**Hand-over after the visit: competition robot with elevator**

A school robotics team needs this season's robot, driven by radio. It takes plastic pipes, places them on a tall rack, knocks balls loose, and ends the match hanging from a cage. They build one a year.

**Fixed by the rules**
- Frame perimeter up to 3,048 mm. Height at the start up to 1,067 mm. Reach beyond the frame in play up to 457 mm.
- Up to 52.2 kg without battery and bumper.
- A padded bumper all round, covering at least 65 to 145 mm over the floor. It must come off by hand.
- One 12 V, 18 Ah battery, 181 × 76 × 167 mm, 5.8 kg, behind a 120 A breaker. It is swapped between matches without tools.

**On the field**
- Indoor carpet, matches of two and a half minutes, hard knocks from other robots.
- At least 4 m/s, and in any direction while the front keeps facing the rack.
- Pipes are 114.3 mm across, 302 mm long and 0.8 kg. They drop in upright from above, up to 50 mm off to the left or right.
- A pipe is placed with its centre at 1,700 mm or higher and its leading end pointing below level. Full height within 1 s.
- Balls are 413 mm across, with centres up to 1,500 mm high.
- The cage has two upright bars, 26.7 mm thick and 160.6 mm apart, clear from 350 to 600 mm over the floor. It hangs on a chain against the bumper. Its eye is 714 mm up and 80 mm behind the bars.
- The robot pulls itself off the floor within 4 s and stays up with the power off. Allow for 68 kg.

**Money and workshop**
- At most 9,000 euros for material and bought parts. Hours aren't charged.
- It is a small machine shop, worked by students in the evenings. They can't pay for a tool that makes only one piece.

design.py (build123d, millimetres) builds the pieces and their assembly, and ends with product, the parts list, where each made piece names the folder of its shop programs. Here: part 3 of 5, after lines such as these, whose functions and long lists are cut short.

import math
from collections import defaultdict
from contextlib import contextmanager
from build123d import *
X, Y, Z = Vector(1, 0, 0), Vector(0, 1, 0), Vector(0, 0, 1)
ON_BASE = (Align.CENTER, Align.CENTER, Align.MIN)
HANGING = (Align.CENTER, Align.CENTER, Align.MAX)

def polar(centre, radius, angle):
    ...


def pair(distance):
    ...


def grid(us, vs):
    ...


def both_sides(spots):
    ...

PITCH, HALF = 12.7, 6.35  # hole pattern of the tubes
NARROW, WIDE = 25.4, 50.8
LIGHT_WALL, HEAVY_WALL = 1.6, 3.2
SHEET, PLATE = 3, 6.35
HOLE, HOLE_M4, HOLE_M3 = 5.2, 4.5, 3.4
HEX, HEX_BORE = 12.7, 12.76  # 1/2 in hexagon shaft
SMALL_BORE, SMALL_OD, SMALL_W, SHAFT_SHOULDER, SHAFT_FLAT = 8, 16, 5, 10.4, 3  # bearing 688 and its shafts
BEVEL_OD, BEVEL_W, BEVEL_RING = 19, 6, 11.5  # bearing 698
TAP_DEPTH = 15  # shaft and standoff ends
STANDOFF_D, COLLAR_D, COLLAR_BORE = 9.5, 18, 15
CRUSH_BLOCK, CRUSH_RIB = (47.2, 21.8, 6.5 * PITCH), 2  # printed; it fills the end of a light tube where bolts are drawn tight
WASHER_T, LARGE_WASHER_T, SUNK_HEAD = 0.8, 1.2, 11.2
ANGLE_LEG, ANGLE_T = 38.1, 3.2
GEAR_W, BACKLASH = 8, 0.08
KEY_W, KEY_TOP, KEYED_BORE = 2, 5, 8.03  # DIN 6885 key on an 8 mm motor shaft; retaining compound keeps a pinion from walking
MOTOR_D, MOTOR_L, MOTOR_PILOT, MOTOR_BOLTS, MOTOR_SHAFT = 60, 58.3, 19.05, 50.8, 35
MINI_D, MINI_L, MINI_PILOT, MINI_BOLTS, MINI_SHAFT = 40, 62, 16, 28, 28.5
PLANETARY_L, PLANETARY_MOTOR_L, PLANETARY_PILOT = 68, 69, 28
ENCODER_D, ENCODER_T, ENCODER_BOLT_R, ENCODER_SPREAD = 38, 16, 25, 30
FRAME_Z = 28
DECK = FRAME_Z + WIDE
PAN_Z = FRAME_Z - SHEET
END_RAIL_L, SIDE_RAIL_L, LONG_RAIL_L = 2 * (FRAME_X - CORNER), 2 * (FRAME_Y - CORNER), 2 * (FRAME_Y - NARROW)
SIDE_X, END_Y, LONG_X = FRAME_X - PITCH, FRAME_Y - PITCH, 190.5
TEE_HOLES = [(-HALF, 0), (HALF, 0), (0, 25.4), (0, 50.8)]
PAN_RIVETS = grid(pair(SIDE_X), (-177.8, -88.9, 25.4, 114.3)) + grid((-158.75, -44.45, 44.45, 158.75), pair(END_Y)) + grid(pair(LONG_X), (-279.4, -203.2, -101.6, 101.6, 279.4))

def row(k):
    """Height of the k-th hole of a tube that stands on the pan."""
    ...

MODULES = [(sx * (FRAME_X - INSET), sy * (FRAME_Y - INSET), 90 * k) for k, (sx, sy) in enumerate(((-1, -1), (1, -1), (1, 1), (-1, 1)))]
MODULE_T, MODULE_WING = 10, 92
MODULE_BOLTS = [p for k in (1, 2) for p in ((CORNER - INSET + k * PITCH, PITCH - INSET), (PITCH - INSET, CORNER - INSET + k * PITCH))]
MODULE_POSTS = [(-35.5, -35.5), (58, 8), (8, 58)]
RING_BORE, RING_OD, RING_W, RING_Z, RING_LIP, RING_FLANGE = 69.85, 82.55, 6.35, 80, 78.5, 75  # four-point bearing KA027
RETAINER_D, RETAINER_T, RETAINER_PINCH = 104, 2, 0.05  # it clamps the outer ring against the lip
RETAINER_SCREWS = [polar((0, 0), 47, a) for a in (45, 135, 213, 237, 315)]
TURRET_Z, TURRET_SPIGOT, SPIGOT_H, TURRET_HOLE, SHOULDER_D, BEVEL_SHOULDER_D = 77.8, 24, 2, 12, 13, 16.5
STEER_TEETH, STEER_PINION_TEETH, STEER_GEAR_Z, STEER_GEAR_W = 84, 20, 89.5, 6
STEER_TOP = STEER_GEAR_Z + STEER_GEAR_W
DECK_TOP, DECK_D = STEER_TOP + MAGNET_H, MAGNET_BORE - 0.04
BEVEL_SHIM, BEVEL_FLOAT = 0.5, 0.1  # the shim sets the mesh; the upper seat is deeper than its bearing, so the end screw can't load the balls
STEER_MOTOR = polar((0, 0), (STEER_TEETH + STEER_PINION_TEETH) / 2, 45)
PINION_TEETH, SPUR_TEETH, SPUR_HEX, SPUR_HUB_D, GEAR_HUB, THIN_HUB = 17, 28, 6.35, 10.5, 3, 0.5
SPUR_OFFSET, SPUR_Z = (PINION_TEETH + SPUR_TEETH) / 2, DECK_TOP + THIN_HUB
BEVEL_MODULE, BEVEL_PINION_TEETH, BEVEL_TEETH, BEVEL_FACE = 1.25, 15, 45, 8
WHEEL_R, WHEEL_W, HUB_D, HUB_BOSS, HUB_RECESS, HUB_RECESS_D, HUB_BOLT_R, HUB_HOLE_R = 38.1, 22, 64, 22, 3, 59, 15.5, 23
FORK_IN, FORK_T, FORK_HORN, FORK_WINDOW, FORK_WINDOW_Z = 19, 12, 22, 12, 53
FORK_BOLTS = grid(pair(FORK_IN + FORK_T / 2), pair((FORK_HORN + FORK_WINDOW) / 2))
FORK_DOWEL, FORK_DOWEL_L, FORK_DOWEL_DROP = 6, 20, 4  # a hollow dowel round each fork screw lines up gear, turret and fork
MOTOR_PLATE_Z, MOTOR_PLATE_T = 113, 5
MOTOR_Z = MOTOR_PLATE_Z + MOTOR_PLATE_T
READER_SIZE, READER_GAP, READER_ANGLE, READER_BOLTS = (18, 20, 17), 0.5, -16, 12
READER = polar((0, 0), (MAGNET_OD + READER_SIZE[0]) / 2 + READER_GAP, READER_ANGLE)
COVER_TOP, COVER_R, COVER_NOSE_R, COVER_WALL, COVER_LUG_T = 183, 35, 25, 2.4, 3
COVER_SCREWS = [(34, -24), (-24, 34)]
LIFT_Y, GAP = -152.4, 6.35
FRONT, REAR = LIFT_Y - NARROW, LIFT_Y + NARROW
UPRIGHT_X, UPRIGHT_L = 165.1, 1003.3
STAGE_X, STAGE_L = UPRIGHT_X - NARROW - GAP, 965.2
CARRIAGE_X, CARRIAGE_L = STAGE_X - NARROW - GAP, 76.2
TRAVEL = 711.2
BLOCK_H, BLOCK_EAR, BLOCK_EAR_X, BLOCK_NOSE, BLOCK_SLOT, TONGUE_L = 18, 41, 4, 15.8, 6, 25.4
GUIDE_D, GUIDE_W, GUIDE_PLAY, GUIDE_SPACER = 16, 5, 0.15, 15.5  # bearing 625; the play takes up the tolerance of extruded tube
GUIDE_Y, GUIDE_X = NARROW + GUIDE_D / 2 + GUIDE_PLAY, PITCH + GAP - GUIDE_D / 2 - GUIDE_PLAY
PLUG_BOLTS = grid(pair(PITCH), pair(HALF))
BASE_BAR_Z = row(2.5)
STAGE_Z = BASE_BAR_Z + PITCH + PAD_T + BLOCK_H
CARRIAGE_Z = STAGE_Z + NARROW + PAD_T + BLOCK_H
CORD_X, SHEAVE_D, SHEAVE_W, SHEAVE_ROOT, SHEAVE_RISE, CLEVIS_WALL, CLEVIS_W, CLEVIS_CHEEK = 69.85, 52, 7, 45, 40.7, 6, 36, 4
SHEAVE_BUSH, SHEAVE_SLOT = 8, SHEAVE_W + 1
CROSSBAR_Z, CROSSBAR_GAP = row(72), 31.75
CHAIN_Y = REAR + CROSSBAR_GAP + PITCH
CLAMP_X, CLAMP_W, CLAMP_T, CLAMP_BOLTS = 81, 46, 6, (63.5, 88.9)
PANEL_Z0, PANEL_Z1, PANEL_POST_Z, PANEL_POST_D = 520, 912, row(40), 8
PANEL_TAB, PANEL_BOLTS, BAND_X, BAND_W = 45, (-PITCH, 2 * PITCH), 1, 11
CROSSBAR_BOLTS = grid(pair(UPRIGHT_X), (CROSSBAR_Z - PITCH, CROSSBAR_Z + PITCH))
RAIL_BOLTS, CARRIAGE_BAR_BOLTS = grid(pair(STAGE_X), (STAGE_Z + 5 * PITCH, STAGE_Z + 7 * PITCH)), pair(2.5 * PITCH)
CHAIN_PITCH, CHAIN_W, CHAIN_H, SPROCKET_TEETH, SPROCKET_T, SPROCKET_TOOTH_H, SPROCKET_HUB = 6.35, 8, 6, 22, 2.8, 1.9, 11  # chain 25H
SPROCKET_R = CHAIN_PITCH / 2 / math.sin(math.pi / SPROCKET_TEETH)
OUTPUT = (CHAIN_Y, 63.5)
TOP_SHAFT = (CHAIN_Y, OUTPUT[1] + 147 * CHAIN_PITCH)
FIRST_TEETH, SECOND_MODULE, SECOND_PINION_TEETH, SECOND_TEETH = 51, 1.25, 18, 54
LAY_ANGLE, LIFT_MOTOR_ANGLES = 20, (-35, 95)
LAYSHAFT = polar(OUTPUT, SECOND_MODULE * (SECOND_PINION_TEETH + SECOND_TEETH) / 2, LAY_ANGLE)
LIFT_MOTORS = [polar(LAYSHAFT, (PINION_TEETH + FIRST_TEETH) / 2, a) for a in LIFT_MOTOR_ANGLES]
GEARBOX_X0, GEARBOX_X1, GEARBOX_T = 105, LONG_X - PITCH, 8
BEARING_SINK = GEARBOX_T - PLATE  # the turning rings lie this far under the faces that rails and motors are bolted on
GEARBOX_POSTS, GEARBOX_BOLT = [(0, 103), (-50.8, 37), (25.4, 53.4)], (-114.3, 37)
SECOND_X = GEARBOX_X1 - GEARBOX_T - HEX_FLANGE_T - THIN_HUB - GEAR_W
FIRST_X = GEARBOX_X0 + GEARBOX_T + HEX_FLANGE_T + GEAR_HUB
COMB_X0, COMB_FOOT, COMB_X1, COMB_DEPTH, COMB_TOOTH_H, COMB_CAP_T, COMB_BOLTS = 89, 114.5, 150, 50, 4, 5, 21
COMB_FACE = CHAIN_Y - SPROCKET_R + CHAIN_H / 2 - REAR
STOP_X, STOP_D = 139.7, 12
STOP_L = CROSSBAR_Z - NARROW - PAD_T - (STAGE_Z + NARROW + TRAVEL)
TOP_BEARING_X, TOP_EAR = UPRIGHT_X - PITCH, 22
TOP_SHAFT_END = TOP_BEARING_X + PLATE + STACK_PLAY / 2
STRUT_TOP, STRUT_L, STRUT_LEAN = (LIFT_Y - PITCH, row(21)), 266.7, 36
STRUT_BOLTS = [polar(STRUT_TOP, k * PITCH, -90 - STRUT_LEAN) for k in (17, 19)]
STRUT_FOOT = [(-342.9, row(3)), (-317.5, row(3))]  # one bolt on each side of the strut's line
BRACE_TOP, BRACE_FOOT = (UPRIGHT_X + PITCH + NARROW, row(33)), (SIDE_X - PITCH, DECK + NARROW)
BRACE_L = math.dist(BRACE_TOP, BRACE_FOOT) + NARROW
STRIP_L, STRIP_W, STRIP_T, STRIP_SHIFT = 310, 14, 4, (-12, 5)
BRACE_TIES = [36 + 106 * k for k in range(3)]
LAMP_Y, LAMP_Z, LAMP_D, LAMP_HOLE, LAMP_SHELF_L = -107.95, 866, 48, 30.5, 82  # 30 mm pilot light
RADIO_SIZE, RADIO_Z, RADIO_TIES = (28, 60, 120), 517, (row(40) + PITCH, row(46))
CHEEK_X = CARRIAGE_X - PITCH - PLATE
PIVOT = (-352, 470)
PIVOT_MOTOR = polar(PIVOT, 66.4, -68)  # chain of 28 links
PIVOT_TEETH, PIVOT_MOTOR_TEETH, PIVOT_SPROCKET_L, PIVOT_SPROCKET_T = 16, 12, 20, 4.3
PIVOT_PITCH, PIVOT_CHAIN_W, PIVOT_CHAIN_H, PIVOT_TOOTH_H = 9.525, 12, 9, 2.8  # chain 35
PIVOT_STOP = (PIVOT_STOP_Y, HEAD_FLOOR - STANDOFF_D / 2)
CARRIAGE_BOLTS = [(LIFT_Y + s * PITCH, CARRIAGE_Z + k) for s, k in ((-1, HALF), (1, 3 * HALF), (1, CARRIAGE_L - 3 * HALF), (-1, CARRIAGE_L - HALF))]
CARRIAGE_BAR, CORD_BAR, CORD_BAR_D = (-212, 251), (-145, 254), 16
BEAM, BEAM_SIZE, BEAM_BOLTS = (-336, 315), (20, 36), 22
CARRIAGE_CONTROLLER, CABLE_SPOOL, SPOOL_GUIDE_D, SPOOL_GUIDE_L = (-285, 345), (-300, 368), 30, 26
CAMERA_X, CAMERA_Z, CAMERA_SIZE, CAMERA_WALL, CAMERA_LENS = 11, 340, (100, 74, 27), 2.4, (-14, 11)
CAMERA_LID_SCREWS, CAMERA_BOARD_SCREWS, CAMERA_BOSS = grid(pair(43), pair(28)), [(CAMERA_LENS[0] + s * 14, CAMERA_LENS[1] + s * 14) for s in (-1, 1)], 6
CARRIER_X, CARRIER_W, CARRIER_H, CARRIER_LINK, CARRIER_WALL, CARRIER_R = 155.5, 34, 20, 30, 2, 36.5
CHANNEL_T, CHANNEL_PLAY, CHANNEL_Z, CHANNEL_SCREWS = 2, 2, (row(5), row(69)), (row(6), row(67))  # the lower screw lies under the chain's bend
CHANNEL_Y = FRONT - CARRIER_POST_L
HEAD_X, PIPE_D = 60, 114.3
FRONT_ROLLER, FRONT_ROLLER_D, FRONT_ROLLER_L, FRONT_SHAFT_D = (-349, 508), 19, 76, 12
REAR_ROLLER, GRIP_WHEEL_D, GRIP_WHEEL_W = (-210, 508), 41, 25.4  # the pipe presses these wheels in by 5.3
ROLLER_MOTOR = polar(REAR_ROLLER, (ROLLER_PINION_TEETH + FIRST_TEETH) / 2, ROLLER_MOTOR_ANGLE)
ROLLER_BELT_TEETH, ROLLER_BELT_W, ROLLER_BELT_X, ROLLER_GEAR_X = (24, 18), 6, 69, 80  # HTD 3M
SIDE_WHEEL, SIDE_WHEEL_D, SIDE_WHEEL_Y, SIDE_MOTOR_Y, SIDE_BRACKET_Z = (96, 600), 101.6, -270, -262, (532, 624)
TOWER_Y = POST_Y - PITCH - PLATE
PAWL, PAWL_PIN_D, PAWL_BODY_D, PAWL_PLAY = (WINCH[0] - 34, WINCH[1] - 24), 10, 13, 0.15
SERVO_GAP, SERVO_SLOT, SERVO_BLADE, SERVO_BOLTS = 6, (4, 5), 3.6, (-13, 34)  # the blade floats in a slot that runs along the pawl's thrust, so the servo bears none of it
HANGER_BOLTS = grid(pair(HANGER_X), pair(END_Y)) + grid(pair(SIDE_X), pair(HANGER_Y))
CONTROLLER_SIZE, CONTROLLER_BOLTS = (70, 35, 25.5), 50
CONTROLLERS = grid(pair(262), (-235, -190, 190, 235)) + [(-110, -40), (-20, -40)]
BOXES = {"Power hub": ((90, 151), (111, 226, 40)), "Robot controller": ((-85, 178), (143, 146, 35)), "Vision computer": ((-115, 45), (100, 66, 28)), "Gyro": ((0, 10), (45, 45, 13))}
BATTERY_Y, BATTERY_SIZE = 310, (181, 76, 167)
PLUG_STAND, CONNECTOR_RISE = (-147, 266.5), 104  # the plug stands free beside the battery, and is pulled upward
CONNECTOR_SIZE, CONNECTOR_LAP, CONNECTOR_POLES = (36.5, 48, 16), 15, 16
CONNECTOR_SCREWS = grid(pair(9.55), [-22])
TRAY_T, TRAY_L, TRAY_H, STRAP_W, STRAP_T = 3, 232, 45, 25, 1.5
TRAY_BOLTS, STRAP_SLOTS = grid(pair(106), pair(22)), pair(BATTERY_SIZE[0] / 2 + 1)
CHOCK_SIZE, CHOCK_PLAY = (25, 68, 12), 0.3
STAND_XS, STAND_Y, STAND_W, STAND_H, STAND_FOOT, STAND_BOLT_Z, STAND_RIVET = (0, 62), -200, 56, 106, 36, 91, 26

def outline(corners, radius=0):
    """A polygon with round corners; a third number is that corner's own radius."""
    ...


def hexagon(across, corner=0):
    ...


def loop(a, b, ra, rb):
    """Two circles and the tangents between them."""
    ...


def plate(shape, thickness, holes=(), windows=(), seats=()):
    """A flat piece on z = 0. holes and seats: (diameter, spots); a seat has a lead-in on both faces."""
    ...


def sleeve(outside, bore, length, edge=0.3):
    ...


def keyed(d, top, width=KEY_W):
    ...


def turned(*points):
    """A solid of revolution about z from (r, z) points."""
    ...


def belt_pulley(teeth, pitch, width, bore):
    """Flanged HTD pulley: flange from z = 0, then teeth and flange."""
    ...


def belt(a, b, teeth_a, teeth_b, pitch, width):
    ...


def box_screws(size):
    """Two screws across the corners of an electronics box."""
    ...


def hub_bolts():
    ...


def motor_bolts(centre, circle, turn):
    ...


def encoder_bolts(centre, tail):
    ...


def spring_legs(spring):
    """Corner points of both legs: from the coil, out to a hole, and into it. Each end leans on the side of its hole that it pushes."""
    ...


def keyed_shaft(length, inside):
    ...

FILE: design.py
def make_mini_output():
    return keyed_shaft(MINI_SHAFT, 15)


def make_gearmotor():
    r, back = MOTOR_D / 2, -PLANETARY_L - PLANETARY_MOTOR_L
    with BuildPart() as part:
        with BuildSketch():
            RectangleRounded(MOTOR_D, WIDE, 12)
        extrude(amount=-PLANETARY_L)
        add(turned((0, back), (r - 4, back), (r, back + 4), (r, back + 40), (r - 1, back + 41), (r, back + 42), (r, -PLANETARY_L), (0, -PLANETARY_L)))
        Cylinder(PLANETARY_PILOT / 2, 3, align=ON_BASE)
        Hole(8.55, 21)
        with Locations(*grid(pair(MOTOR_BOLTS / 2), [0])):
            Hole(2.5, 12)
        with Locations(*[Pos(s * r, y, -z) * Rot(Y=90 * s) for s in (-1, 1) for y, z in grid(pair(10), (22, 35, 48))]):
            Hole(2.2, 4)
    return part.part


def hex_output(shoulder, length):
    with BuildPart() as part:
        add(turned((0, -20), (8.5, -20), (8.5, shoulder), (0, shoulder)))
        extrude(hexagon(HEX), length)
        with Locations((0, 0, length)):
            Hole(2.5, TAP_DEPTH)
    return part.part


PIVOT_OUTPUT_L, WINCH_OUTPUT_L = PLATE + PIVOT_SPROCKET_L, 2 * (TOWER_Y + PLATE)


def make_pivot_output():
    return hex_output(PLATE, PIVOT_OUTPUT_L)


def make_winch_output():
    return hex_output(PLATE + 0.5, WINCH_OUTPUT_L)


def make_encoder():
    """Its two ears lie toward +x."""
    ears = encoder_bolts((0, 0), 0)
    with BuildPart() as part:
        Cylinder(ENCODER_D / 2, ENCODER_T - 1, align=ON_BASE)
        chamfer(part.edges().group_by(Axis.Z)[-1], 2)
        for ear in ears:
            extrude(loop((0, 0), ear, 12, 5), 4, dir=Z)
        Hole(9.1)
        with Locations(*ears):
            Hole(HOLE_M4 / 2)
    return part.part


def make_encoder_hub():
    with BuildPart() as part:
        Cylinder(9, ENCODER_T, align=ON_BASE)
        extrude(hexagon(HEX_BORE), ENCODER_T, mode=Mode.SUBTRACT)
    return part.part


def make_servo():
    """Standard size, its long side along x."""
    with BuildPart() as part:
        extrude(outline([(-10, -10), (30, -10), (30, 10), (-10, 10)], 2), -38)
        extrude(outline([(SERVO_BOLTS[0] - 5, -9), (SERVO_BOLTS[1] + 5, -9), (SERVO_BOLTS[1] + 5, 9), (SERVO_BOLTS[0] - 5, 9)], 3), -7)
        Hole(3.05, 10.1)
        with Locations(*grid(SERVO_BOLTS, [0])):
            Hole(2, 7)
    return part.part


def make_servo_spline():
    """With its blade horn, drawn as one."""
    with BuildPart() as part:
        with Locations((0, 0, 0.3)):
            Cylinder(3, 10.3, align=HANGING)
            Box(PAWL_PIN_D - 1, SERVO_BLADE, SERVO_SLOT[1] - 0.3, align=ON_BASE)
    return part.part


def make_grommet():
    r = MINI_PILOT / 2 + 0.1
    return turned((4.5, -1.5), (r + 1.5, -1.5), (r + 1.5, 0), (r, 0), (r, PLATE), (r + 1.5, PLATE), (r + 1.5, PLATE + 1.5), (4.5, PLATE + 1.5))


SPROCKET_SCREW_Z = SPROCKET_T / 2 + 7


def make_sprocket():
    with BuildPart() as part:
        with BuildSketch():
            Circle(SPROCKET_R + SPROCKET_TOOTH_H)
            with PolarLocations(SPROCKET_R + 0.6, SPROCKET_TEETH):
                Circle(2.25, mode=Mode.SUBTRACT)
        extrude(amount=SPROCKET_T / 2, both=True)
        Cylinder(12, SPROCKET_T / 2 + SPROCKET_HUB, align=ON_BASE)
        extrude(hexagon(HEX_BORE), 2 * SPROCKET_HUB, both=True, mode=Mode.SUBTRACT)
        with Locations(Pos(0, 12, SPROCKET_SCREW_Z) * Rot(X=-90)):
            Cylinder(2, 7, align=HANGING, mode=Mode.SUBTRACT)
    return part.part


def roller_chain(a, b, ra, rb, width, height, tooth_t, tooth_h):
    """A plain band with the room between its side plates."""
    ring = lambda d: loop(a, b, ra + d, rb + d)
    with BuildPart() as part:
        extrude(ring(height / 2), width / 2, both=True)
        extrude(ring(-height / 2), width / 2, both=True, mode=Mode.SUBTRACT)
        extrude(ring(tooth_h + 0.02), tooth_t / 2 + 0.2, both=True, mode=Mode.SUBTRACT)
    return part.part


def make_chain():
    """Without the turnbuckle that tensions its rear strand."""
    return roller_chain(OUTPUT, TOP_SHAFT, SPROCKET_R, SPROCKET_R, CHAIN_W, CHAIN_H, SPROCKET_T, SPROCKET_TOOTH_H)


def pivot_radius(teeth):
    return PIVOT_PITCH / 2 / math.sin(math.pi / teeth)


def pivot_sprocket(teeth):
    """The teeth stand in the middle of a hub, whose nose bears on an inner ring only."""
    r, half = pivot_radius(teeth), PIVOT_SPROCKET_L / 2
    with BuildPart() as part:
        with BuildSketch():
            Circle(r + PIVOT_TOOTH_H)
            with PolarLocations(r + 0.9, teeth):
                Circle(3.45, mode=Mode.SUBTRACT)
        extrude(amount=PIVOT_SPROCKET_T / 2, both=True)
        Cylinder(12.5, 2 * half - 2)
        Cylinder(COLLAR_D / 2, 2 * half)
        extrude(hexagon(HEX_BORE), half, both=True, mode=Mode.SUBTRACT)
    return part.part


def make_pivot_sprocket():
    return pivot_sprocket(PIVOT_TEETH)


def make_pivot_motor_sprocket():
    return pivot_sprocket(PIVOT_MOTOR_TEETH)


def make_pivot_chain():
    return roller_chain(PIVOT, PIVOT_MOTOR, pivot_radius(PIVOT_TEETH), pivot_radius(PIVOT_MOTOR_TEETH), PIVOT_CHAIN_W, PIVOT_CHAIN_H, PIVOT_SPROCKET_T, PIVOT_TOOTH_H)


def make_roller_motor_pulley():
    return belt_pulley(ROLLER_BELT_TEETH[0], 3, ROLLER_BELT_W, keyed(KEYED_BORE, KEY_TOP))


def make_roller_pulley():
    with BuildSketch() as bore:
        Circle(SMALL_BORE / 2 + 0.02)
        with Locations((SHAFT_FLAT + 0.02, 0)):
            Rectangle(2, SMALL_BORE, align=(Align.MIN, Align.CENTER), mode=Mode.SUBTRACT)
    return belt_pulley(ROLLER_BELT_TEETH[1], 3, ROLLER_BELT_W, bore.sketch)


def make_roller_belt():
    return belt(ROLLER_MOTOR, FRONT_ROLLER, *ROLLER_BELT_TEETH, 3, ROLLER_BELT_W)


def make_roller_sleeve():
    return sleeve(FRONT_ROLLER_D, FRONT_SHAFT_D, FRONT_ROLLER_L, 0)


def compliant_wheel(d, hub, rim, spokes, bore):
    with BuildPart() as part:
        with BuildSketch():
            Circle(d / 2)
            Circle(d / 2 - rim, mode=Mode.SUBTRACT)
            Circle(hub / 2)
            with PolarLocations((hub + d - rim) / 4 - 1, spokes):
                Rectangle((d - hub) / 2 - rim + 3, 0.07 * d, rotation=14)
        extrude(amount=GRIP_WHEEL_W)
        extrude(bore, GRIP_WHEEL_W, mode=Mode.SUBTRACT)
    return part.part


def make_grip_wheel():
    return compliant_wheel(GRIP_WHEEL_D, 21, 3.5, 6, hexagon(HEX))


def make_side_wheel():
    """Rubber on a metal hub, drawn as one."""
    return compliant_wheel(SIDE_WHEEL_D, 36, 9, 6, keyed(KEYED_BORE, KEY_TOP))


def make_carrier_end():
    """End link of the cable chain: open toward +z, the chain runs along x."""
    with BuildPart() as part:
        extrude(Plane.XZ * outline(both_sides([(CARRIER_LINK / 2, 0), (CARRIER_LINK / 2, CARRIER_H, 5)])), CARRIER_W / 2, both=True)
        with Locations((0, 0, CARRIER_WALL)):
            Box(CARRIER_LINK, CARRIER_W - 2 * CARRIER_WALL, CARRIER_H, align=ON_BASE, mode=Mode.SUBTRACT)
        with Locations(*grid([0], pair(UPRIGHT_X - CARRIER_X))):
            Hole(HOLE / 2)
    return part.part


def case(size, screws, d=4):
    """An electronics box on z = 0."""
    with BuildPart() as part:
        with BuildSketch():
            RectangleRounded(size[0], size[1], 4)
        extrude(amount=size[2])
        chamfer(part.edges().group_by(Axis.Z)[-1], 2)
        with Locations(*screws):
            Cylinder(d / 2, 9, align=ON_BASE, mode=Mode.SUBTRACT)
    return part.part


CONTROLLER_SCREWS, STAND_SCREWS = grid(pair(CONTROLLER_BOLTS / 2), [0]), grid(pair(PITCH), [0])


def make_motor_controller():
    with BuildPart() as part:
        add(case(CONTROLLER_SIZE, CONTROLLER_SCREWS))
        with Locations((0, 0, CONTROLLER_SIZE[2])), GridLocations(6, 0, 7, 1):  # cooling slots
            Box(2.5, 20, 2, align=HANGING, mode=Mode.SUBTRACT)
    return part.part


def make_box(name):
    """Hub, controller, computer or gyro, with a row of sockets along each side that runs along y."""
    w, length, h = size = BOXES[name][1]
    with BuildPart() as part:
        add(case(size, box_screws(size)))
        with Locations((0, 0, h)), GridLocations(w - 22, 18, 2, int(length / 18) - 1):
            Box(10, 12, 4, align=HANGING, mode=Mode.SUBTRACT)
    return part.part


BREAKER_SIZE, BREAKER_DROP, BUTTON_DROP = (46, 70, 25), 22, 14
HOME_SIZE, HOME_RISE, HOME_LAMP = (54, 57, 17), 17.5, (18, 34)


def make_breaker():
    with BuildPart() as part:
        with Locations((0, -BREAKER_DROP)):
            add(case(BREAKER_SIZE, grid(pair(PITCH), [BREAKER_DROP]), 5))
        with Locations(*grid(pair(PITCH), [-BREAKER_DROP - 22])):  # 1/4 in studs
            Cylinder(3.2, BREAKER_SIZE[2] + 10, align=ON_BASE)
    return part.part


def make_breaker_button():
    return turned((0, 0), (9, 0), (9, 5), (7, 7), (0, 7))


def make_home_switch():
    with BuildPart() as part:
        with Locations((0, HOME_RISE)):
            add(case(HOME_SIZE, grid(pair(PITCH), [-HOME_RISE]), 5))
    return part.part


def make_home_lamp():
    return turned((0, 0), (4, 0), (4, 1.5), (2.5, 3), (0, 3.5))


def make_magnet():
    return turned((0, 0), (3, 0), (3, 3), (0, 3))


def make_battery():
    w, d, h = BATTERY_SIZE
    with BuildPart() as part:
        Box(w, d, h, align=ON_BASE)
        with Locations(*[(x, -d / 2, h) for x in pair(w / 2)]):  # terminal wells
            Box(50, 46, 26, mode=Mode.SUBTRACT)
        with Locations(*[(x, 12 - d / 2, h - 13) for x in pair(w / 2 - 12)]):
            Box(12, 3, 13, align=ON_BASE)
    return part.part


def connector_half(screws):
    """One housing of a genderless two-pole connector; its nose laps its mate's about y = 0."""
    w, length, h = CONNECTOR_SIZE
    nose, back = CONNECTOR_LAP / 2, CONNECTOR_LAP / 2 - length
    with BuildPart() as part:
        extrude(Plane.YZ * outline([(back, 0), (nose, 0), (nose, h / 2), (-nose, h / 2), (-nose, h), (back, h)]), w / 2, both=True)
        for spot in screws:
            with Locations(spot):
                Cylinder(1.5, 9, align=ON_BASE, mode=Mode.SUBTRACT)
    return part.part


def make_battery_socket():
    return connector_half(CONNECTOR_SCREWS)


def make_battery_plug():
    return connector_half([])


def make_battery_strap():
    half, low, high = BATTERY_SIZE[0] / 2, PAN_Z, FRAME_Z + TRAY_T + BATTERY_SIZE[2]
    ring = lambda g: outline([(-half - g, low - g), (half + g, low - g), (half + g, high + g), (-half - g, high + g)], g)
    return plate(ring(STRAP_T), STRAP_W, windows=[ring(0)])


def make_radio():
    with BuildPart() as part:
        Box(*RADIO_SIZE, align=ON_BASE)
        fillet(part.edges().filter_by(Axis.Y).group_by(Axis.Z)[-1], 9)
        with Locations((0, -RADIO_SIZE[1] / 2, 58)):  # recess of the rating plate
            Box(15, 1, 42, mode=Mode.SUBTRACT)
        with GridLocations(0, 18, 1, 3):  # sockets
            Box(14, 12, 8, align=ON_BASE, mode=Mode.SUBTRACT)
    return part.part


def make_radio_tie():
    """Runs through the upright's holes at x = 0 and round the radio."""
    w, d, _ = RADIO_SIZE
    ring = lambda g: outline([(0.8 + g, -NARROW - g), (0.8 + g, NARROW + g), (-PITCH, d / 2 + g), (-PITCH - w - g, d / 2 + g), (-PITCH - w - g, -d / 2 - g), (-PITCH, -d / 2 - g)])
    return plate(ring(1), 3, windows=[ring(0)])


def make_brace_tie():
    """Runs round a light brace and its strip."""
    near, far = (d - STRIP_SHIFT[1] for d in pair(STRIP_W / 2))
    hull = outline([(-PITCH, -PITCH), (PITCH, -PITCH), (PITCH, PITCH), (far, PITCH + STRIP_T), (near, PITCH + STRIP_T), (-PITCH, PITCH)])
    return plate(offset(hull, 1), 4, windows=[hull])


def make_crossbar_band():
    """Runs round the crossbar and the panel's tab."""
    ring = lambda g: outline([(-PITCH - g, -NARROW - g), (PITCH + SHEET + g, -NARROW - g), (PITCH + SHEET + g, NARROW + g), (-PITCH - g, NARROW + g)], g)
    return plate(ring(STRAP_T), BAND_W, windows=[ring(0)])


def make_lamp_base():
    return turned((0, -24), (15, -24), (15, 0), (LAMP_D / 2 - 3, 0), (LAMP_D / 2, 4), (LAMP_D / 2, 21), (0, 21))

def make_lamp_lens():
    with BuildPart() as part:
        Cone(LAMP_D / 2 - 1, LAMP_D / 2 - 4, 25, align=ON_BASE)
        fillet(part.edges().sort_by(Axis.Z)[-1], 11)
    return part.part


def make_lamp_nut():
    return sleeve(38, 30, 7)


def make_light_strip():
    with BuildPart() as part:
        Box(STRIP_L, STRIP_W, STRIP_T, align=ON_BASE)
        fillet(part.edges().filter_by(Axis.X).group_by(Axis.Z)[-1], 3)
    return part.part


def make_camera():
    with BuildPart() as part:
        Box(36, 36, 1.6, align=ON_BASE)
        Box(17, 17, 8, align=ON_BASE)
        Cylinder(7, 19, align=ON_BASE)
        with Locations(*[(x - CAMERA_LENS[0], y - CAMERA_LENS[1]) for x, y in CAMERA_BOARD_SCREWS]):
            Hole(1.6)
    return part.part


def make_tube_cap():
    """Its ribs are drawn as the tube squeezes them."""
    with BuildPart() as part:
        Box(NARROW, NARROW, 5, align=ON_BASE)
        chamfer(part.edges().group_by(Axis.Z)[-1], 2)
        Box(NARROW - 2 * LIGHT_WALL, NARROW - 2 * LIGHT_WALL, 12, align=HANGING)
    return part.part


# ---------------------------------------------------------------- where each copy goes, in the order of assembly
PLACES, BODIES = defaultdict(list), defaultdict(list, frame=[])
JOINS, JOINTS, COUPLES, DRIVES, STOPS, SPRINGS = [], [], [], [], [], []
BENCHES = [("frame", [])]  # the body and the steps of what is being built


def on(origin, way=Z, across=None):
    """A place whose z points along way."""
    return Location(Plane(origin, x_dir=across, z_dir=way))


def side(x, spot=(0, 0), way=X, turn=0):
    """A place at (y, z) in a plane across the robot's width; turn is about +x."""
    return on((x, *spot), way, (0, *polar((0, 0), 1, turn)))


def front(y, spot=(0, 0), way=-Y, turn=0):
    """A place at (x, z) in a plane that faces the front; turn is counter-clockwise as seen from there."""
    u, v = polar((0, 0), 1, turn)
    return on((spot[0], y, spot[1]), way, (u, 0, v))


def axis_of(place):
    return Plane(place).z_dir


def numbers(vector):
    return [round(v, 4) + 0.0 for v in vector]


def name_copy(piece, place, body=None):
    PLACES[piece].append(place)
    BODIES[body or BENCHES[-1][0]].append(name := f"{piece}-{len(PLACES[piece])}")
    return name


def put(copies, way=Z, travel=60, **how):
    BENCHES[-1][1].append({"put": copies, **(how or {"from": numbers(way), "travel": travel})})


def fit(piece, *places, way=None, travel=60, body=None, **how):
    """Copies that go in at one step, from way, or else along their own z."""
    names = [name_copy(piece, place, body) for place in places]
    ways = defaultdict(list)
    for name, place in zip(names, places):
        ways[tuple(numbers(way or axis_of(place)))].append(name)
    for direction, copies in ways.items():
        put(copies, direction, travel, **how)
    return names if len(names) > 1 else names[0]


def unit(place, *parts, way=None, travel=60):
    """The parts of one bought unit: (piece, body) or (piece, body, its own place)."""
    names = [name_copy(piece, own[0] if own else place, body) for piece, body, *own in parts]
    put(names, way or axis_of(place), travel)
    return names


@contextmanager
def bench(name, way=Z, travel=200, body=None, **how):
    """What is built aside, and then goes in as one."""
    BENCHES.append((body or BENCHES[-1][0], []))
    yield
    steps = BENCHES.pop()[1]
    BENCHES[-1][1].append({"group": name, "steps": steps})
    put([f"@{name}"], way, travel, **how)


def join(a, b, kind):
    JOINS.append([a, b, kind])
    return a


def screws(d, length, places, body=None):
    """Button heads, and cap screws where those aren't made so long. Each that has no lock nut and clamps only metal gets medium threadlocker.
    None comes near polycarbonate, which it cracks: those screws go in dry, with a nylon patch, on a washer.
    Across an empty light tube they are only drawn snug; the lock nut or the threadlocker keeps them."""
    return fit(f"{'Screw' if length <= 12 * d else 'Cap screw'} M{d}x{length}", *places, travel=length + 3, body=body)


def washer_screws(d, length, places, body=None):
    """Screws on washers; M5 takes the large one."""
    piece, thickness = ("Shaft washer", LARGE_WASHER_T) if d == 5 else ("Washer", WASHER_T)
    fit(piece, *places, travel=6, body=body)
    screws(d, length, [p * Pos(0, 0, thickness) for p in places], body)


def bolts(length, grip, places, **nut_way):
    """M5 screws with their lock nuts."""
    screws(5, length, places)
    fit("Lock nut", *[p * Pos(0, 0, -grip) * Rot(X=180) for p in places], travel=length - grip + 2, **nut_way)


def crush_block(mouth, way, across, depth=0, half_pitch=False):
    """Pushed so deep into the tube end at mouth, which faces way; across is the tube's width."""
    outer = Vector(mouth) - way * depth
    fit("Crush block", on(outer - way * CRUSH_BLOCK[2], way, across) if half_pitch else on(outer, -way, across), way=way, travel=depth + CRUSH_BLOCK[2] + 2)


def torsion_spring(piece, spring, place, bodies, travel=90):
    tips = [numbers((place * Pos(leg[-1])).position) for leg in spring_legs(spring)]
    SPRINGS.append({"copy": fit(piece, place, travel=travel), "from": [bodies[0], tips[0]], "to": [bodies[1], tips[1]]})


def rivets(grip, places):
    fit(f"Rivet {grip:.1f}", *places, travel=grip + 8)


def tapping(d, length, places):
    fit(f"Tapping screw {d}x{length}", *places, travel=length + 3)


def shaft_end(place, body):
    washer_screws(5, 12, [place], body)


def small_shaft_end(place, body):
    washer_screws(4, 8, [place], body)


def bearing(kind, place, housing, inner_body, outer_body=None, way=None):
    """Pressed into its housing; gives the inner ring."""
    outer, inner = unit(place, (f"{kind} outer ring", outer_body), (f"{kind} inner ring", inner_body), way=way, travel=12)
    join(outer, housing, "press")
    return inner


def hinge(name, parent, at, axis, **more):
    JOINTS.append({"name": name, "type": "hinge", "on": parent, "moves": name, "at": numbers(at), "axis": numbers(axis), **more})
    return name


def slide(name, parent, at, axis, travel, **more):
    JOINTS.append({"name": name, "type": "slide", "on": parent, "moves": name, "at": numbers(at), "axis": numbers(axis), "range": [0, travel], **more})
    return name


def couple(follows, drive, between=None, **how):
    COUPLES.append({"follows": follows, "drive": drive, **({"between": between} if between else {}), **how})


def drive(joint, by, rated, peak, speed, **more):
    DRIVES.append({"joint": joint, "by": by, "rated": rated, "peak": peak, "speed": speed, **more})


def mesh(turn, teeth, mate, toward):
    """The turn of a gear's mate, which lies in the direction toward."""
    return toward + 180 - (0.5 - (toward - turn) * teeth / 360) * 360 / mate


def wheel_module(n, x, y, turn):
    corner, here = Pos(x, y) * Rot(Z=turn), Pos(x, y)
    small = (corner * Pos(*STEER_MOTOR)).position
    steer = hinge(f"steer {n}", "frame", (x, y, RING_Z + RING_W / 2), Z)
    wheel = hinge(f"wheel {n}", steer, (x, y, WHEEL_R), X)
    shaft = hinge(f"bevel shaft {n}", steer, (x + SPUR_OFFSET, y, RING_Z), Z)
    rotor = hinge(f"drive rotor {n}", steer, (x, y, MOTOR_Z), Z)  # it runs in its motor, on the frame, but on the steering axis
    output = hinge(f"steering output {n}", "frame", (small.X, small.Y, MOTOR_Z), Z)
    axle = on((x, y, WHEEL_R), X, Z)
    with bench(f"module {n}", Z, 170):
        base = fit("Module plate", corner * Pos(0, 0, DECK))
        ring = bearing("Steering bearing", here * Pos(0, 0, RING_Z), base, steer, way=-Z)
        fit("Bearing retainer", corner * Pos(0, 0, RING_Z - RETAINER_T), way=-Z)
        screws(3, 10, [corner * on((*s, RING_Z - RETAINER_T), -Z) for s in RETAINER_SCREWS])
        turret = join(fit("Turret", here * Pos(0, 0, TURRET_Z), way=-Z, body=steer), ring, "press")
        for dowel in fit("Fork dowel", *[here * Pos(*s, TURRET_Z - FORK_DOWEL_DROP) for s in FORK_BOLTS], travel=20, body=steer):
            join(dowel, turret, "press")
        gear = fit("Steering gear", here * Pos(0, 0, STEER_GEAR_Z), body=steer)
        join(fit("Magnet ring", here * Pos(0, 0, STEER_TOP), body=steer), gear, "glue")
        offset_axis = lambda z: here * Pos(SPUR_OFFSET, 0, z)
        bearing("Bearing 698", offset_axis(TURRET_Z), turret, shaft, steer, -Z)
        fit("Bearing spacer", offset_axis(TURRET_Z + BEVEL_W), body=shaft)
        upper = bearing("Bearing 698", offset_axis(DECK_TOP - BEVEL_W), gear, shaft, steer)
        fit("Bevel shim", offset_axis(TURRET_Z - BEVEL_SHIM), way=-Z, body=shaft)
        pinion = join(fit("Bevel pinion", on((x + SPUR_OFFSET, y, WHEEL_R), Z, -X), way=-Z, body=shaft), upper, "press")  # a k5 journal, drawn at its nominal size
        fit("Fork", side(x + FORK_IN, (y, WHEEL_R)), side(x - FORK_IN - FORK_T, (y, WHEEL_R)), way=-Z, body=steer)
        washer_screws(4, 30, [here * Pos(*s, STEER_TOP) for s in FORK_BOLTS], steer)
        spur = fit("Drive spur", offset_axis(SPUR_Z), body=shaft)
        small_shaft_end(offset_axis(SPUR_Z + GEAR_W), shaft)
        with bench(f"wheel {n}", -Z, 90, wheel):
            hub = fit("Wheel hub", axle)
            join(fit("Tread", axle * Pos(0, 0, -WHEEL_W / 2)), hub, "glue")
            for s in (-1, 1):
                bearing("Bearing 688", on((x + s * (WHEEL_W / 2 - SMALL_W), y, WHEEL_R), X * s), hub, steer)
            bevel = fit("Bevel gear", on((x + SPUR_OFFSET, y, WHEEL_R), -X, Z), way=X)
            screws(4, 12, [axle * Pos(*s, WHEEL_W / 2 - HUB_RECESS + 4) for s in hub_bolts()])
            fit("Axle spacer", *[on((x + s * WHEEL_W / 2, y, WHEEL_R), X * s) for s in (-1, 1)], body=steer)
        fit("Axle", axle * Pos(0, 0, -FORK_IN - FORK_T), travel=70, body=steer)
        screws(5, 12, [on((x + s * (FORK_IN + FORK_T), y, WHEEL_R), X * s) for s in (-1, 1)], steer)
        fit("Module spacer", *[corner * Pos(*s, DECK + MODULE_T) for s in MODULE_POSTS])
        with bench(f"motors {n}", Z, 50):
            fit("Motor plate", corner * Pos(0, 0, MOTOR_PLATE_Z))
            fit("Ring reader", corner * Pos(*READER, MOTOR_PLATE_Z) * Rot(Z=READER_ANGLE), way=-Z)
            screws(3, 10, [corner * Pos(*s, MOTOR_Z) for s in motor_bolts(READER, READER_BOLTS, READER_ANGLE + 90)])
            spin, small_spin = Rot(Z=mesh(0, SPUR_TEETH, PINION_TEETH, 180)), Rot(Z=mesh(0, STEER_TEETH, STEER_PINION_TEETH, turn + 45))
            motor = unit(corner * on((0, 0, MOTOR_Z), -Z, (1, -1, 0)), ("Motor", None), ("Rotor", rotor, here * spin * on((0, 0, MOTOR_Z), -Z, X)), way=Z)
            mini = unit(corner * on((*STEER_MOTOR, MOTOR_Z), -Z, (1, -1, 0)), ("Steering gearmotor", None), ("Steering output", output, Pos(small) * small_spin * on((0, 0, MOTOR_Z), -Z, X)), way=Z)
            fit("Sunk screw M5x12", *[corner * on((*s, MOTOR_PLATE_Z), -Z) for s in motor_bolts((0, 0), MOTOR_BOLTS, -45)], travel=15)
            screws(4, 12, [corner * on((*s, MOTOR_PLATE_Z), -Z) for s in motor_bolts(STEER_MOTOR, MINI_BOLTS, -45)])
            fast = join(fit("Motor pinion", here * spin * Pos(0, 0, SPUR_Z), way=-Z, body=rotor), motor[1], "glue")
            slow = join(fit("Steering pinion", Pos(small) * small_spin * Pos(0, 0, STEER_GEAR_Z), way=-Z, body=output), mini[1], "glue")
        screws(5, 35, [corner * Pos(*s, MOTOR_Z) for s in MODULE_POSTS])
        fit("Corner cover", corner * Pos(0, 0, MOTOR_Z), travel=70)
        screws(4, 8, [corner * Pos(*s, MOTOR_Z + COVER_LUG_T) for s in COVER_SCREWS])
    screws(5, 65, [corner * on((*s, PAN_Z), -Z) for s in MODULE_BOLTS])
    couple(output, steer, [slow, gear], ratio=-STEER_TEETH / STEER_PINION_TEETH)
    couple(shaft, wheel, [pinion, bevel], ratio=BEVEL_TEETH / BEVEL_PINION_TEETH)
    couple(rotor, shaft, [fast, spur], ratio=-SPUR_TEETH / PINION_TEETH)
    drive(steer, mini, 8, 25, 1300)  # 11 x 4.2 to 1
    drive(wheel, motor, 3, 8, 6800, **{"with": steer})  # 4.94 to 1: 4.6 m/s


def plugged_bar(piece, half, y, z):
    """A flat tube with a plug in each end; gives the tube."""
    name = fit(piece, Pos(-half, y, z))
    fit("Tube plug", *[side(s * half, (y, z), X * s) for s in (-1, 1)])
    return name


def plug_bolts(half, sides=(-1, 1)):
    return [s * (half - k * PITCH) for s in sides for k in (1, 2)]


def guide_block(name, x, z, way, toward):
    """A block with its three bearings, in the tube end at (x, z) that faces way."""
    place = on((x, LIFT_Y, z), way, X * toward)
    with bench(name, way, 60):
        block = fit("Guide block", place)
        fit("Guide bearing", place * on((GUIDE_X, -GUIDE_W / 2, BLOCK_H / 2), Y), way=way, travel=20)
        join(fit("Dowel 5x50", place * on((GUIDE_X, -25, BLOCK_H / 2), Y)), block, "press")
        ears = [place * on((BLOCK_EAR_X, y, BLOCK_H / 2), X) for y in pair(GUIDE_Y)]
        fit("Guide spacer", *ears)
        fit("Guide bearing", *[e * Pos(0, 0, GUIDE_SPACER) for e in ears])
        screws(5, 30, [e * Pos(0, 0, GUIDE_SPACER + GUIDE_W) for e in ears])
    return block


def carrier_post(z):
    fit("Carrier post", front(FRONT, (UPRIGHT_X, z)))
    screws(5, 60, [front(REAR, (UPRIGHT_X, z), Y)])


def base():
    fit("Belly pan", Pos(0, 0, PAN_Z))
    fit("Long rail", *[on((x, -LONG_RAIL_L / 2, row(2)), X, Y) for x in pair(LONG_X)], way=Z)
    rivets(SHEET + HEAVY_WALL, [on((x, y, PAN_Z), -Z) for x, y in PAN_RIVETS if abs(x) == LONG_X])
    for side_name, x in (("left", -UPRIGHT_X), ("right", UPRIGHT_X)):
        with bench(f"{side_name} upright", Z, 60):
            fit("Upright", on((x, LIFT_Y, FRAME_Z), -X, Z))
            crush_block((x, LIFT_Y, FRAME_Z), -Z, Y)
            crush_block((x, LIFT_Y, FRAME_Z + UPRIGHT_L), Z, Y, TONGUE_L)
            if x > 0:
                carrier_post(CHANNEL_SCREWS[0])
    half = UPRIGHT_X - PITCH
    with bench("base bar", -Y, 60):
        name = plugged_bar("Base bar", half, LIFT_Y, BASE_BAR_Z)
        bolts(60, WIDE, [front(FRONT, (x, BASE_BAR_Z)) for x in plug_bolts(half)])
        for x in pair(STAGE_X - 5):
            join(fit("Stop pad", on((x, LIFT_Y, BASE_BAR_Z + PITCH), -Z), way=Z), name, "glue")
    screws(5, 65, [side(s * (LONG_X + PITCH), (LIFT_Y + u, BASE_BAR_Z + v), X * s) for s in (-1, 1) for u, v in PLUG_BOLTS])


def lift_gearbox():
    shaft, lay = hinge("lift shaft", "frame", (GEARBOX_X0, *OUTPUT), X), hinge("layshaft", "frame", (GEARBOX_X0, *LAYSHAFT), X)
    inner0, inner1 = GEARBOX_X0 + GEARBOX_T, GEARBOX_X1 - GEARBOX_T
    lay_turn = mesh(0, SECOND_TEETH, SECOND_PINION_TEETH, LAY_ANGLE)
    with bench("lift gearbox", Z, 130):
        wall = fit("Gearbox motor plate", side(GEARBOX_X0))
        bearing("Hex bearing", side(inner0, OUTPUT), wall, shaft)
        bearing("Hex bearing", side(inner0, LAYSHAFT, turn=lay_turn), wall, lay)
        fit("Gearbox post", *[side(inner0, s) for s in GEARBOX_POSTS])
        screws(5, 16, [side(GEARBOX_X0, s, -X) for s in GEARBOX_POSTS])
        layshaft = fit("Layshaft", side(GEARBOX_X0 + BEARING_SINK, LAYSHAFT, turn=lay_turn), body=lay)
        first = fit("First gear", side(FIRST_X, LAYSHAFT, turn=lay_turn), travel=70, body=lay)
        for n, (spot, toward) in enumerate(zip(LIFT_MOTORS, LIFT_MOTOR_ANGLES), 1):
            rotor, spin = hinge(f"lift rotor {n}", "frame", (GEARBOX_X0, *spot), X), mesh(lay_turn, FIRST_TEETH, PINION_TEETH, toward)
            motor = unit(side(GEARBOX_X0, spot, turn=toward + 90), ("Motor", None), ("Rotor", rotor, side(GEARBOX_X0, spot, turn=spin)), way=-X)
            screws(5, 14, [side(inner0, s) for s in motor_bolts(spot, MOTOR_BOLTS, toward + 90)])
            pinion = join(fit("Motor pinion", side(FIRST_X, spot, turn=spin), body=rotor), motor[1], "glue")
            couple(rotor, lay, [pinion, first], ratio=-FIRST_TEETH / PINION_TEETH)
        fit("Layshaft spacer", side(FIRST_X + GEAR_W, LAYSHAFT), body=lay)
        small = join(fit("Second pinion", side(SECOND_X + GEAR_W, LAYSHAFT, -X, lay_turn), way=X, body=lay), layshaft, "glue")  # retaining compound keeps the shaft from walking
        fit("Drive shaft", side(BEARING_SINK - GEARBOX_X1, OUTPUT), way=-X, travel=90, body=shaft)
        sprockets = chain_wheels(OUTPUT, shaft)
        fit("Sprocket spacer", side(STAGE_X + SPROCKET_T / 2 + SPROCKET_HUB, OUTPUT), body=shaft)
        large = fit("Second gear", side(SECOND_X + GEAR_W, OUTPUT, -X), way=X, body=shaft)
        with bench("gearbox lid", X, 20):
            lid = fit("Gearbox rail plate", side(inner1))
            bearing("Hex bearing", side(inner1, OUTPUT, -X), lid, shaft)
            bearing("Hex bearing", side(inner1, LAYSHAFT, -X, lay_turn), lid, lay)
        screws(5, 16, [side(GEARBOX_X1, GEARBOX_POSTS[0])])
        fit("Shaft spacer", side(-STAGE_X - SPROCKET_T / 2 - SPROCKET_HUB, OUTPUT, -X), body=shaft)
        with bench("shaft end", -X, 20):
            bearing("Hex bearing", side(-inner1, OUTPUT), fit("Shaft plate", side(-GEARBOX_X1)), shaft)
    screws(5, 45, [side(LONG_X + PITCH, s) for s in GEARBOX_POSTS[1:]])
    bolts(45, NARROW + GEARBOX_T, [side(LONG_X + PITCH, GEARBOX_BOLT), *[side(-LONG_X - PITCH, s, -X) for s in (GEARBOX_BOLT, GEARBOX_POSTS[1])]])
    couple(lay, shaft, [small, large], ratio=-SECOND_TEETH / SECOND_PINION_TEETH)
    drive("stage", motor, 490, 980, 1460)
    return sprockets


def chain_wheels(spot, body):
    places = [on((s * STAGE_X, *spot), X * s, Y * s) for s in (-1, 1)]
    names = fit("Sprocket", *places, body=body)
    fit("Set screw", *[p * on((0, HEX / 2 + 5, SPROCKET_SCREW_Z), Y) for p in places], travel=8, body=body)
    return names


def frame_and_wheels():
    fit("End rail", *[on((-END_RAIL_L / 2, y, row(2)), -Y, X) for y in pair(END_Y)], way=Z)
    fit("Side rail", *[on((x, -SIDE_RAIL_L / 2, row(2)), X, Y) for x in pair(SIDE_X)], way=Z)
    fit("Rivet nut", *[Pos(*h, DECK) for h in HANGER_BOLTS], travel=15)
    rivets(SHEET + HEAVY_WALL, [on((x, y, PAN_Z), -Z) for x, y in PAN_RIVETS if abs(x) != LONG_X])
    tees = [Pos(x, s * END_Y, DECK) * Rot(Z=90 + 90 * s) for x, s in grid(pair(LONG_X), (-1, 1))]
    fit("Tee gusset", *tees)
    rivets(SHEET + HEAVY_WALL, [t * Pos(*h, SHEET) for t in tees for h in TEE_HOLES])
    for n, module in enumerate(MODULES, 1):
        wheel_module(n, *module)


def electrics():
    for name, ((x, y), size) in BOXES.items():
        fit(name, Pos(x, y, FRAME_Z))
        screws(4, 10, [on((x + u, y + v, PAN_Z), -Z) for u, v in box_screws(size)])
    fit("Motor controller", *[Pos(x, y, FRAME_Z) for x, y in CONTROLLERS])
    screws(4, 10, [on((x + u, y, PAN_Z), -Z) for x, y in CONTROLLERS for u, _ in CONTROLLER_SCREWS])
    with bench("plug stand", Z, 60):
        fit("Plug stand", Pos(*PLUG_STAND, FRAME_Z) * Rot(Z=180))
        place = front(PLUG_STAND[1], (PLUG_STAND[0], FRAME_Z + CONNECTOR_RISE))
        unit(place, ("Battery socket", None), ("Battery plug", None, place * Pos(0, 0, CONNECTOR_SIZE[2]) * Rot(X=180)))
        screws(3, 10, [place * on((u, v, -SHEET), -Z) for u, v in CONNECTOR_SCREWS])
    rivets(2 * SHEET, [on((PLUG_STAND[0] + d, PLUG_STAND[1] + STAND_RIVET, PAN_Z), -Z) for d in pair(PITCH)])
    fit("Battery tray", Pos(0, BATTERY_Y, FRAME_Z))
    fit("Battery chock", *[on((s * (BATTERY_SIZE[0] / 2 + CHOCK_PLAY), BATTERY_Y, FRAME_Z + TRAY_T), Z, X * s) for s in (-1, 1)])
    bolts(25, SHEET + TRAY_T + CHOCK_SIZE[2], [on((x, BATTERY_Y + y, PAN_Z), -Z) for x, y in TRAY_BOLTS])
    height = FRAME_Z + STAND_BOLT_Z
    for x, near in zip(STAND_XS, (False, True)):
        with bench("breaker stand" if near else "home stand", Z, 60):
            fit("Stand", Pos(x, STAND_Y, FRAME_Z))
            if near:
                place = front(STAND_Y - SHEET, (x, height))
                unit(place, ("Main breaker", None), ("Breaker button", None, place * Pos(0, -BUTTON_DROP, BREAKER_SIZE[2])))
            else:
                place = on((x, STAND_Y, height), Y, -X)
                unit(place, ("Home switch", None), ("Home lamp", None, place * Pos(*HOME_LAMP) * Rot(X=180)))
            screws(5, 10, [front(STAND_Y - (0 if near else SHEET), (x + d, height), Y if near else -Y) for d in pair(PITCH)])
        rivets(2 * SHEET, [on((x + d, STAND_Y - STAND_RIVET, PAN_Z), -Z) for d in pair(PITCH)])


def braces():
    for s in (-1, 1):
        outer = s * (UPRIGHT_X + PITCH)
        fit("Strut", side(s * LONG_X, polar(STRUT_TOP, PITCH, 90 - STRUT_LEAN), turn=-90 - STRUT_LEAN), way=X * s, travel=30)
        bolts(60, WIDE, [side(s * (UPRIGHT_X - PITCH), STRUT_TOP, X * -s)])
        fit("Strut gusset", side(s * (LONG_X + PITCH + SHEET / 2) - SHEET / 2), way=X * s, travel=5)
        bolts(35, NARROW + SHEET, [side(s * (LONG_X - PITCH), h, X * -s) for h in STRUT_BOLTS + STRUT_FOOT], path=[[10 * s, 0, 0], [0, 35, 0], [0, 0, 1100]])
        top, foot = [(s * x, z) for x, z in (BRACE_TOP, BRACE_FOOT)]
        fit("Angle bracket", on((outer, LIFT_Y, top[1] - HALF), Z * s, X * s), way=X * s)
        rivets(ANGLE_T + LIGHT_WALL, [side(outer + s * ANGLE_T, (LIFT_Y + PITCH, top[1] - d), X * s) for d in (0, PITCH)])
        fit("Angle bracket", on((s * (SIDE_X - HALF), LIFT_Y, DECK), X, Y), way=Z)
        rivets(ANGLE_T + HEAVY_WALL, [Pos(s * SIDE_X, LIFT_Y + k * PITCH, DECK + ANGLE_T) for k in (1, 2)])
        lean = math.degrees(math.atan2(foot[1] - top[1], foot[0] - top[0]))
        place = front(LIFT_Y - PITCH, polar(top, -PITCH, lean), turn=lean)
        brace = fit("Light brace", place, travel=30)
        bolts(35, NARROW + ANGLE_T, [front(FRONT, top), front(FRONT, foot)])
        join(fit("Light strip", place * Pos(BRACE_L / 2 + STRIP_SHIFT[0], -s * STRIP_SHIFT[1], PITCH), travel=10), brace, "glue")
        for along in BRACE_TIES * (s > 0):
            join(fit("Brace tie", place * side(along), in_place="tied"), brace, "tie")


def clevis(name, x, z, way, piece):
    """A cord pulley on the rear corner of the stage bar at height z."""
    place = on((x, REAR, z), way, Y.cross(way))
    centre = on((x, REAR + CLEVIS_WALL, z + way.Z * SHEAVE_RISE), X * math.copysign(1, x))
    body = hinge(name, "stage", centre.position, X)
    with bench(name, Y, 60):
        fit(piece, place)
        with bench(f"{name} on its bush", way, 60):
            fit("Sheave", centre, body=body)
            fit("Sheave bush", centre * Pos(0, 0, -SHEAVE_SLOT / 2), travel=10)
        bolts(25, SHEAVE_SLOT + 2 * CLEVIS_CHEEK, [centre * Pos(0, 0, SHEAVE_SLOT / 2 + CLEVIS_CHEEK)])
    bolts(65, WIDE + CLEVIS_WALL, [front(FRONT, (x - math.copysign(PITCH, x), z))])
    rivets(CLEVIS_WALL + LIGHT_WALL, [front(REAR + CLEVIS_WALL, (x + math.copysign(PITCH, x), z), Y)])


def carriage_frame():
    """Rails, guide blocks and plates; the pivot's bearings go in before the plates meet."""
    with bench("carriage bar", Z, 60):
        plugged_bar("Carriage bar", CHEEK_X, *CARRIAGE_BAR)
        bolts(60, WIDE, [front(CARRIAGE_BAR[0] - NARROW, (x, CARRIAGE_BAR[1])) for x in (*plug_bolts(CHEEK_X), *CARRIAGE_BAR_BOLTS)])
    for s in (-1, 1):
        with bench(f"carriage side {s + 2}", X * s, 60):
            cheek = fit("Carriage plate", side(s * (CHEEK_X + PLATE / 2) - PLATE / 2))
            bearing("Hex bearing", side(s * CHEEK_X, PIVOT, X * -s), cheek, "pivot")
            fit("Motor controller", side(s * CHEEK_X, CARRIAGE_CONTROLLER, X * -s))
            screws(4, 12, [side(s * (CHEEK_X + PLATE), h, X * s) for h in motor_bolts(CARRIAGE_CONTROLLER, CONTROLLER_BOLTS, 0)])
            fit("Pivot stop", side(s * (HEAD_X - 1), PIVOT_STOP, X * s), way=X * -s)
            screws(5, 16, [side(s * (CHEEK_X + PLATE), PIVOT_STOP, X * s)])
            if s > 0:
                unit(side(CHEEK_X, PIVOT_MOTOR), ("Pivot gearmotor", None), ("Pivot output", "pivot output"), way=-X)
                screws(5, 16, [side(CHEEK_X + PLATE, h) for h in motor_bolts(PIVOT_MOTOR, MOTOR_BOLTS, 0)])
            fit("Carriage rail", on((s * CARRIAGE_X, LIFT_Y, CARRIAGE_Z), -X, Z), way=X * s)
            guide_block(f"carriage foot {s + 2}", s * CARRIAGE_X, CARRIAGE_Z, -Z, s)
            guide_block(f"carriage top {s + 2}", s * CARRIAGE_X, CARRIAGE_Z + CARRIAGE_L, Z, s)
            screws(5, 35, [side(s * (CARRIAGE_X + PITCH), h, X * s) for h in CARRIAGE_BOLTS])
            screws(5, 8, [front(FRONT, (s * CARRIAGE_X, CARRIAGE_Z + d)) for d in (PITCH, CARRIAGE_L - PITCH)])
    fit("Cord bar", side(-CHEEK_X, CORD_BAR), way=Z)
    fit("Camera beam", front(BEAM[0] + BEAM_SIZE[0] / 2, (0, BEAM[1])))
    for s in (-1, 1):
        screws(5, 20, [side(s * (CHEEK_X + PLATE), (CARRIAGE_BAR[0] + u, CARRIAGE_BAR[1] + v), X * s) for u, v in PLUG_BOLTS] + [side(s * (CHEEK_X + PLATE), CORD_BAR, X * s)])
        tapping(4.2, 19, [side(s * (CHEEK_X + PLATE), h, X * s) for h in motor_bolts(BEAM, BEAM_BOLTS, 90)])


def elevator(sprockets):
    slide("stage", "frame", (0, LIFT_Y, STAGE_Z), Z, TRAVEL)
    slide("carriage", "stage", (0, LIFT_Y, CARRIAGE_Z), Z, TRAVEL)
    half, low, high = STAGE_X - PITCH, STAGE_Z + PITCH, STAGE_Z + STAGE_L - PITCH
    with bench("stage", Z, UPRIGHT_L, "stage"):
        with bench("carriage", body="carriage"):
            carriage_frame()
        feet = []
        for s in (-1, 1):
            with bench(f"stage rail {s + 2}", X * s, 40):
                fit("Stage rail", on((s * STAGE_X, LIFT_Y, STAGE_Z), -X, Z))
                crush_block((s * STAGE_X, LIFT_Y, STAGE_Z + STAGE_L), Z, Y, half_pitch=True)
                bolts(60, WIDE, [front(FRONT, h) for h in RAIL_BOLTS if h[0] * s > 0])
                feet.append(guide_block(f"stage foot {s + 2}", s * STAGE_X, STAGE_Z, -Z, s))
        with bench("lower bar", -Z, 120):
            name = plugged_bar("Stage bar", half, LIFT_Y, low)
            pads = [join(fit("Stop pad", on((x, LIFT_Y, low + PITCH), -Z), way=Z), name, "glue") for x in pair(CARRIAGE_X - 5)]
            join(fit("Home magnet", front(FRONT, (HALF + 2 * PITCH - 14, low + 7))), name, "glue")
            for x in pair(CORD_X):
                clevis(f"lower sheave {'left' if x < 0 else 'right'}", x, low, Z, "Lower clevis")
        with bench("upper bar", Z, 120):
            plugged_bar("Stage bar", half, LIFT_Y, high)
            bolts(60, WIDE, [front(FRONT, (x, high)) for x in plug_bolts(half)])
            for x in pair(CORD_X):
                clevis(f"upper sheave {'left' if x < 0 else 'right'}", x, high, -Z, "Upper clevis")
        screws(5, 40, [side(s * (STAGE_X + PITCH), (LIFT_Y + u, z + v), X * s) for s in (-1, 1) for z in (low, high) for u, v in PLUG_BOLTS])
        combs = fit("Comb", *[on((0, REAR, low), Y, X * s) for s in (-1, 1)])
        screws(5, 65, [front(FRONT, (x, low)) for x in plug_bolts(half)])
        cap_y = REAR + COMB_FACE - CHAIN_H
        for s in (-1, 1):
            fit("Comb cap", front(cap_y, (s * STAGE_X, low)), way=X * s, travel=50)
        screws(4, 35, [front(REAR + COMB_DEPTH, (x + d, low), Y) for x, d in grid(pair(STAGE_X), pair(COMB_BOLTS / 2))])
    for s in (-1, 1):
        guide_block(f"upright top {s + 2}", s * UPRIGHT_X, FRAME_Z + UPRIGHT_L, Z, -s)
        screws(5, 8, [front(y, (s * UPRIGHT_X, FRAME_Z + UPRIGHT_L - PITCH), way) for y, way in ((FRONT, -Y), (REAR, Y))])

    carrier_post(CHANNEL_SCREWS[1])

    # top shaft in its two plates
    top = hinge("top shaft", "frame", (0, *TOP_SHAFT), X)
    with bench("top shaft", Y, 60):
        fit("Top shaft", side(-TOP_SHAFT_END, TOP_SHAFT), body=top)
        idlers = chain_wheels(TOP_SHAFT, top)
        fit("Top spacer", *[side(s * (STAGE_X + SPROCKET_T / 2 + SPROCKET_HUB), TOP_SHAFT, X * s) for s in (-1, 1)], body=top)
        for s in (-1, 1):
            with bench(f"top plate {s + 2}", X * s, 20):
                bearing("Hex bearing", side(s * TOP_BEARING_X, TOP_SHAFT, X * -s), fit("Top plate", side(s * UPRIGHT_X - PITCH)), top)
            shaft_end(side(s * TOP_SHAFT_END, TOP_SHAFT, X * s), top)
    screws(5, 60, [front(FRONT, h) for h in CROSSBAR_BOLTS])

    # crossbar with cord clamps, travel stops and the panel
    face, back = REAR + CROSSBAR_GAP, REAR + CROSSBAR_GAP + NARROW
    with bench("crossbar", Y, 60):
        crossbar = fit("Crossbar", front(CHAIN_Y, (-UPRIGHT_X - PITCH, CROSSBAR_Z)))
        for s in (-1, 1):
            mouth = (s * (UPRIGHT_X + PITCH), CHAIN_Y, CROSSBAR_Z)
            crush_block(mouth, X * s, Z, CRUSH_BLOCK[2], half_pitch=True)  # the outer block pushes this one under the cord clamp
            crush_block(mouth, X * s, Z)
        fit("Cord clamp", *[front(face, (s * CLAMP_X, CROSSBAR_Z), turn=90 - 90 * s) for s in (-1, 1)])
        bolts(40, CLAMP_T + NARROW, [front(face - CLAMP_T, (s * x, CROSSBAR_Z)) for s, x in grid((-1, 1), CLAMP_BOLTS)])
        foot = CROSSBAR_Z - NARROW - STOP_L
        rods = fit("Stop rod", *[Pos(x, CHAIN_Y, foot) for x in pair(STOP_X)], way=-Z)
        screws(5, 60, [Pos(x, CHAIN_Y, CROSSBAR_Z + NARROW) for x in pair(STOP_X)])
        tops = [join(fit("Stop pad", Pos(x, CHAIN_Y, foot), way=-Z), rod, "glue") for x, rod in zip(pair(STOP_X), rods)]
    screws(5, 35, [front(back, h, Y) for h in CROSSBAR_BOLTS])
    fit("Panel post", *[front(REAR, (x, PANEL_POST_Z), Y) for x in pair(UPRIGHT_X)])
    screws(5, 60, [front(FRONT, (x, PANEL_POST_Z)) for x in pair(UPRIGHT_X)])
    fit("Back panel", front(back + SHEET), way=Y)
    washer_screws(5, 14, [front(back + SHEET, (x, PANEL_POST_Z), Y) for x in pair(UPRIGHT_X)])
    fit("Shaft washer", *[front(back + SHEET, (x, CROSSBAR_Z), Y) for x in PANEL_BOLTS], travel=6)
    bolts(40, NARROW + SHEET + LARGE_WASHER_T, [front(face, (x, CROSSBAR_Z)) for x in PANEL_BOLTS])
    join(fit("Crossbar band", side(BAND_X - BAND_W / 2, (CHAIN_Y, CROSSBAR_Z)), in_place="tied"), crossbar, "tie")

    # guide of the cable chain
    posts = grid([UPRIGHT_X], CHANNEL_SCREWS)
    fit("Carrier guide", front(CHANNEL_Y, (CARRIER_X, CHANNEL_Z[0]), turn=90), way=Z, travel=900)
    fit("Carrier end", front(CHANNEL_Y - CHANNEL_T, (CARRIER_X, CHANNEL_SCREWS[1]), turn=90))
    screws(5, 8, [front(CHANNEL_Y - CHANNEL_T, posts[0])])
    screws(5, 10, [front(CHANNEL_Y - CHANNEL_T - CARRIER_WALL, posts[1])])

    # chains
    chains = fit("Chain", *[side(x) for x in pair(STAGE_X)], in_place="wound")
    couple("lift shaft", "stage", [sprockets[1], combs[1]], belt=chains[1], ratio=-360 / (SPROCKET_TEETH * CHAIN_PITCH))  # the combs clamp the chains, which are drawn at rest
    couple(top, "lift shaft", [idlers[0], sprockets[0]], belt=chains[0])
    couple("carriage", "stage", ratio=1, cable=True)
    STOPS.extend([{"joint": "stage", "at": 0, "between": [feet[0], "Stop pad-1"]}, {"joint": "stage", "at": TRAVEL, "between": [combs[0], tops[0]]}, {"joint": "carriage", "at": 0, "between": ["Guide block-1", pads[0]]}])
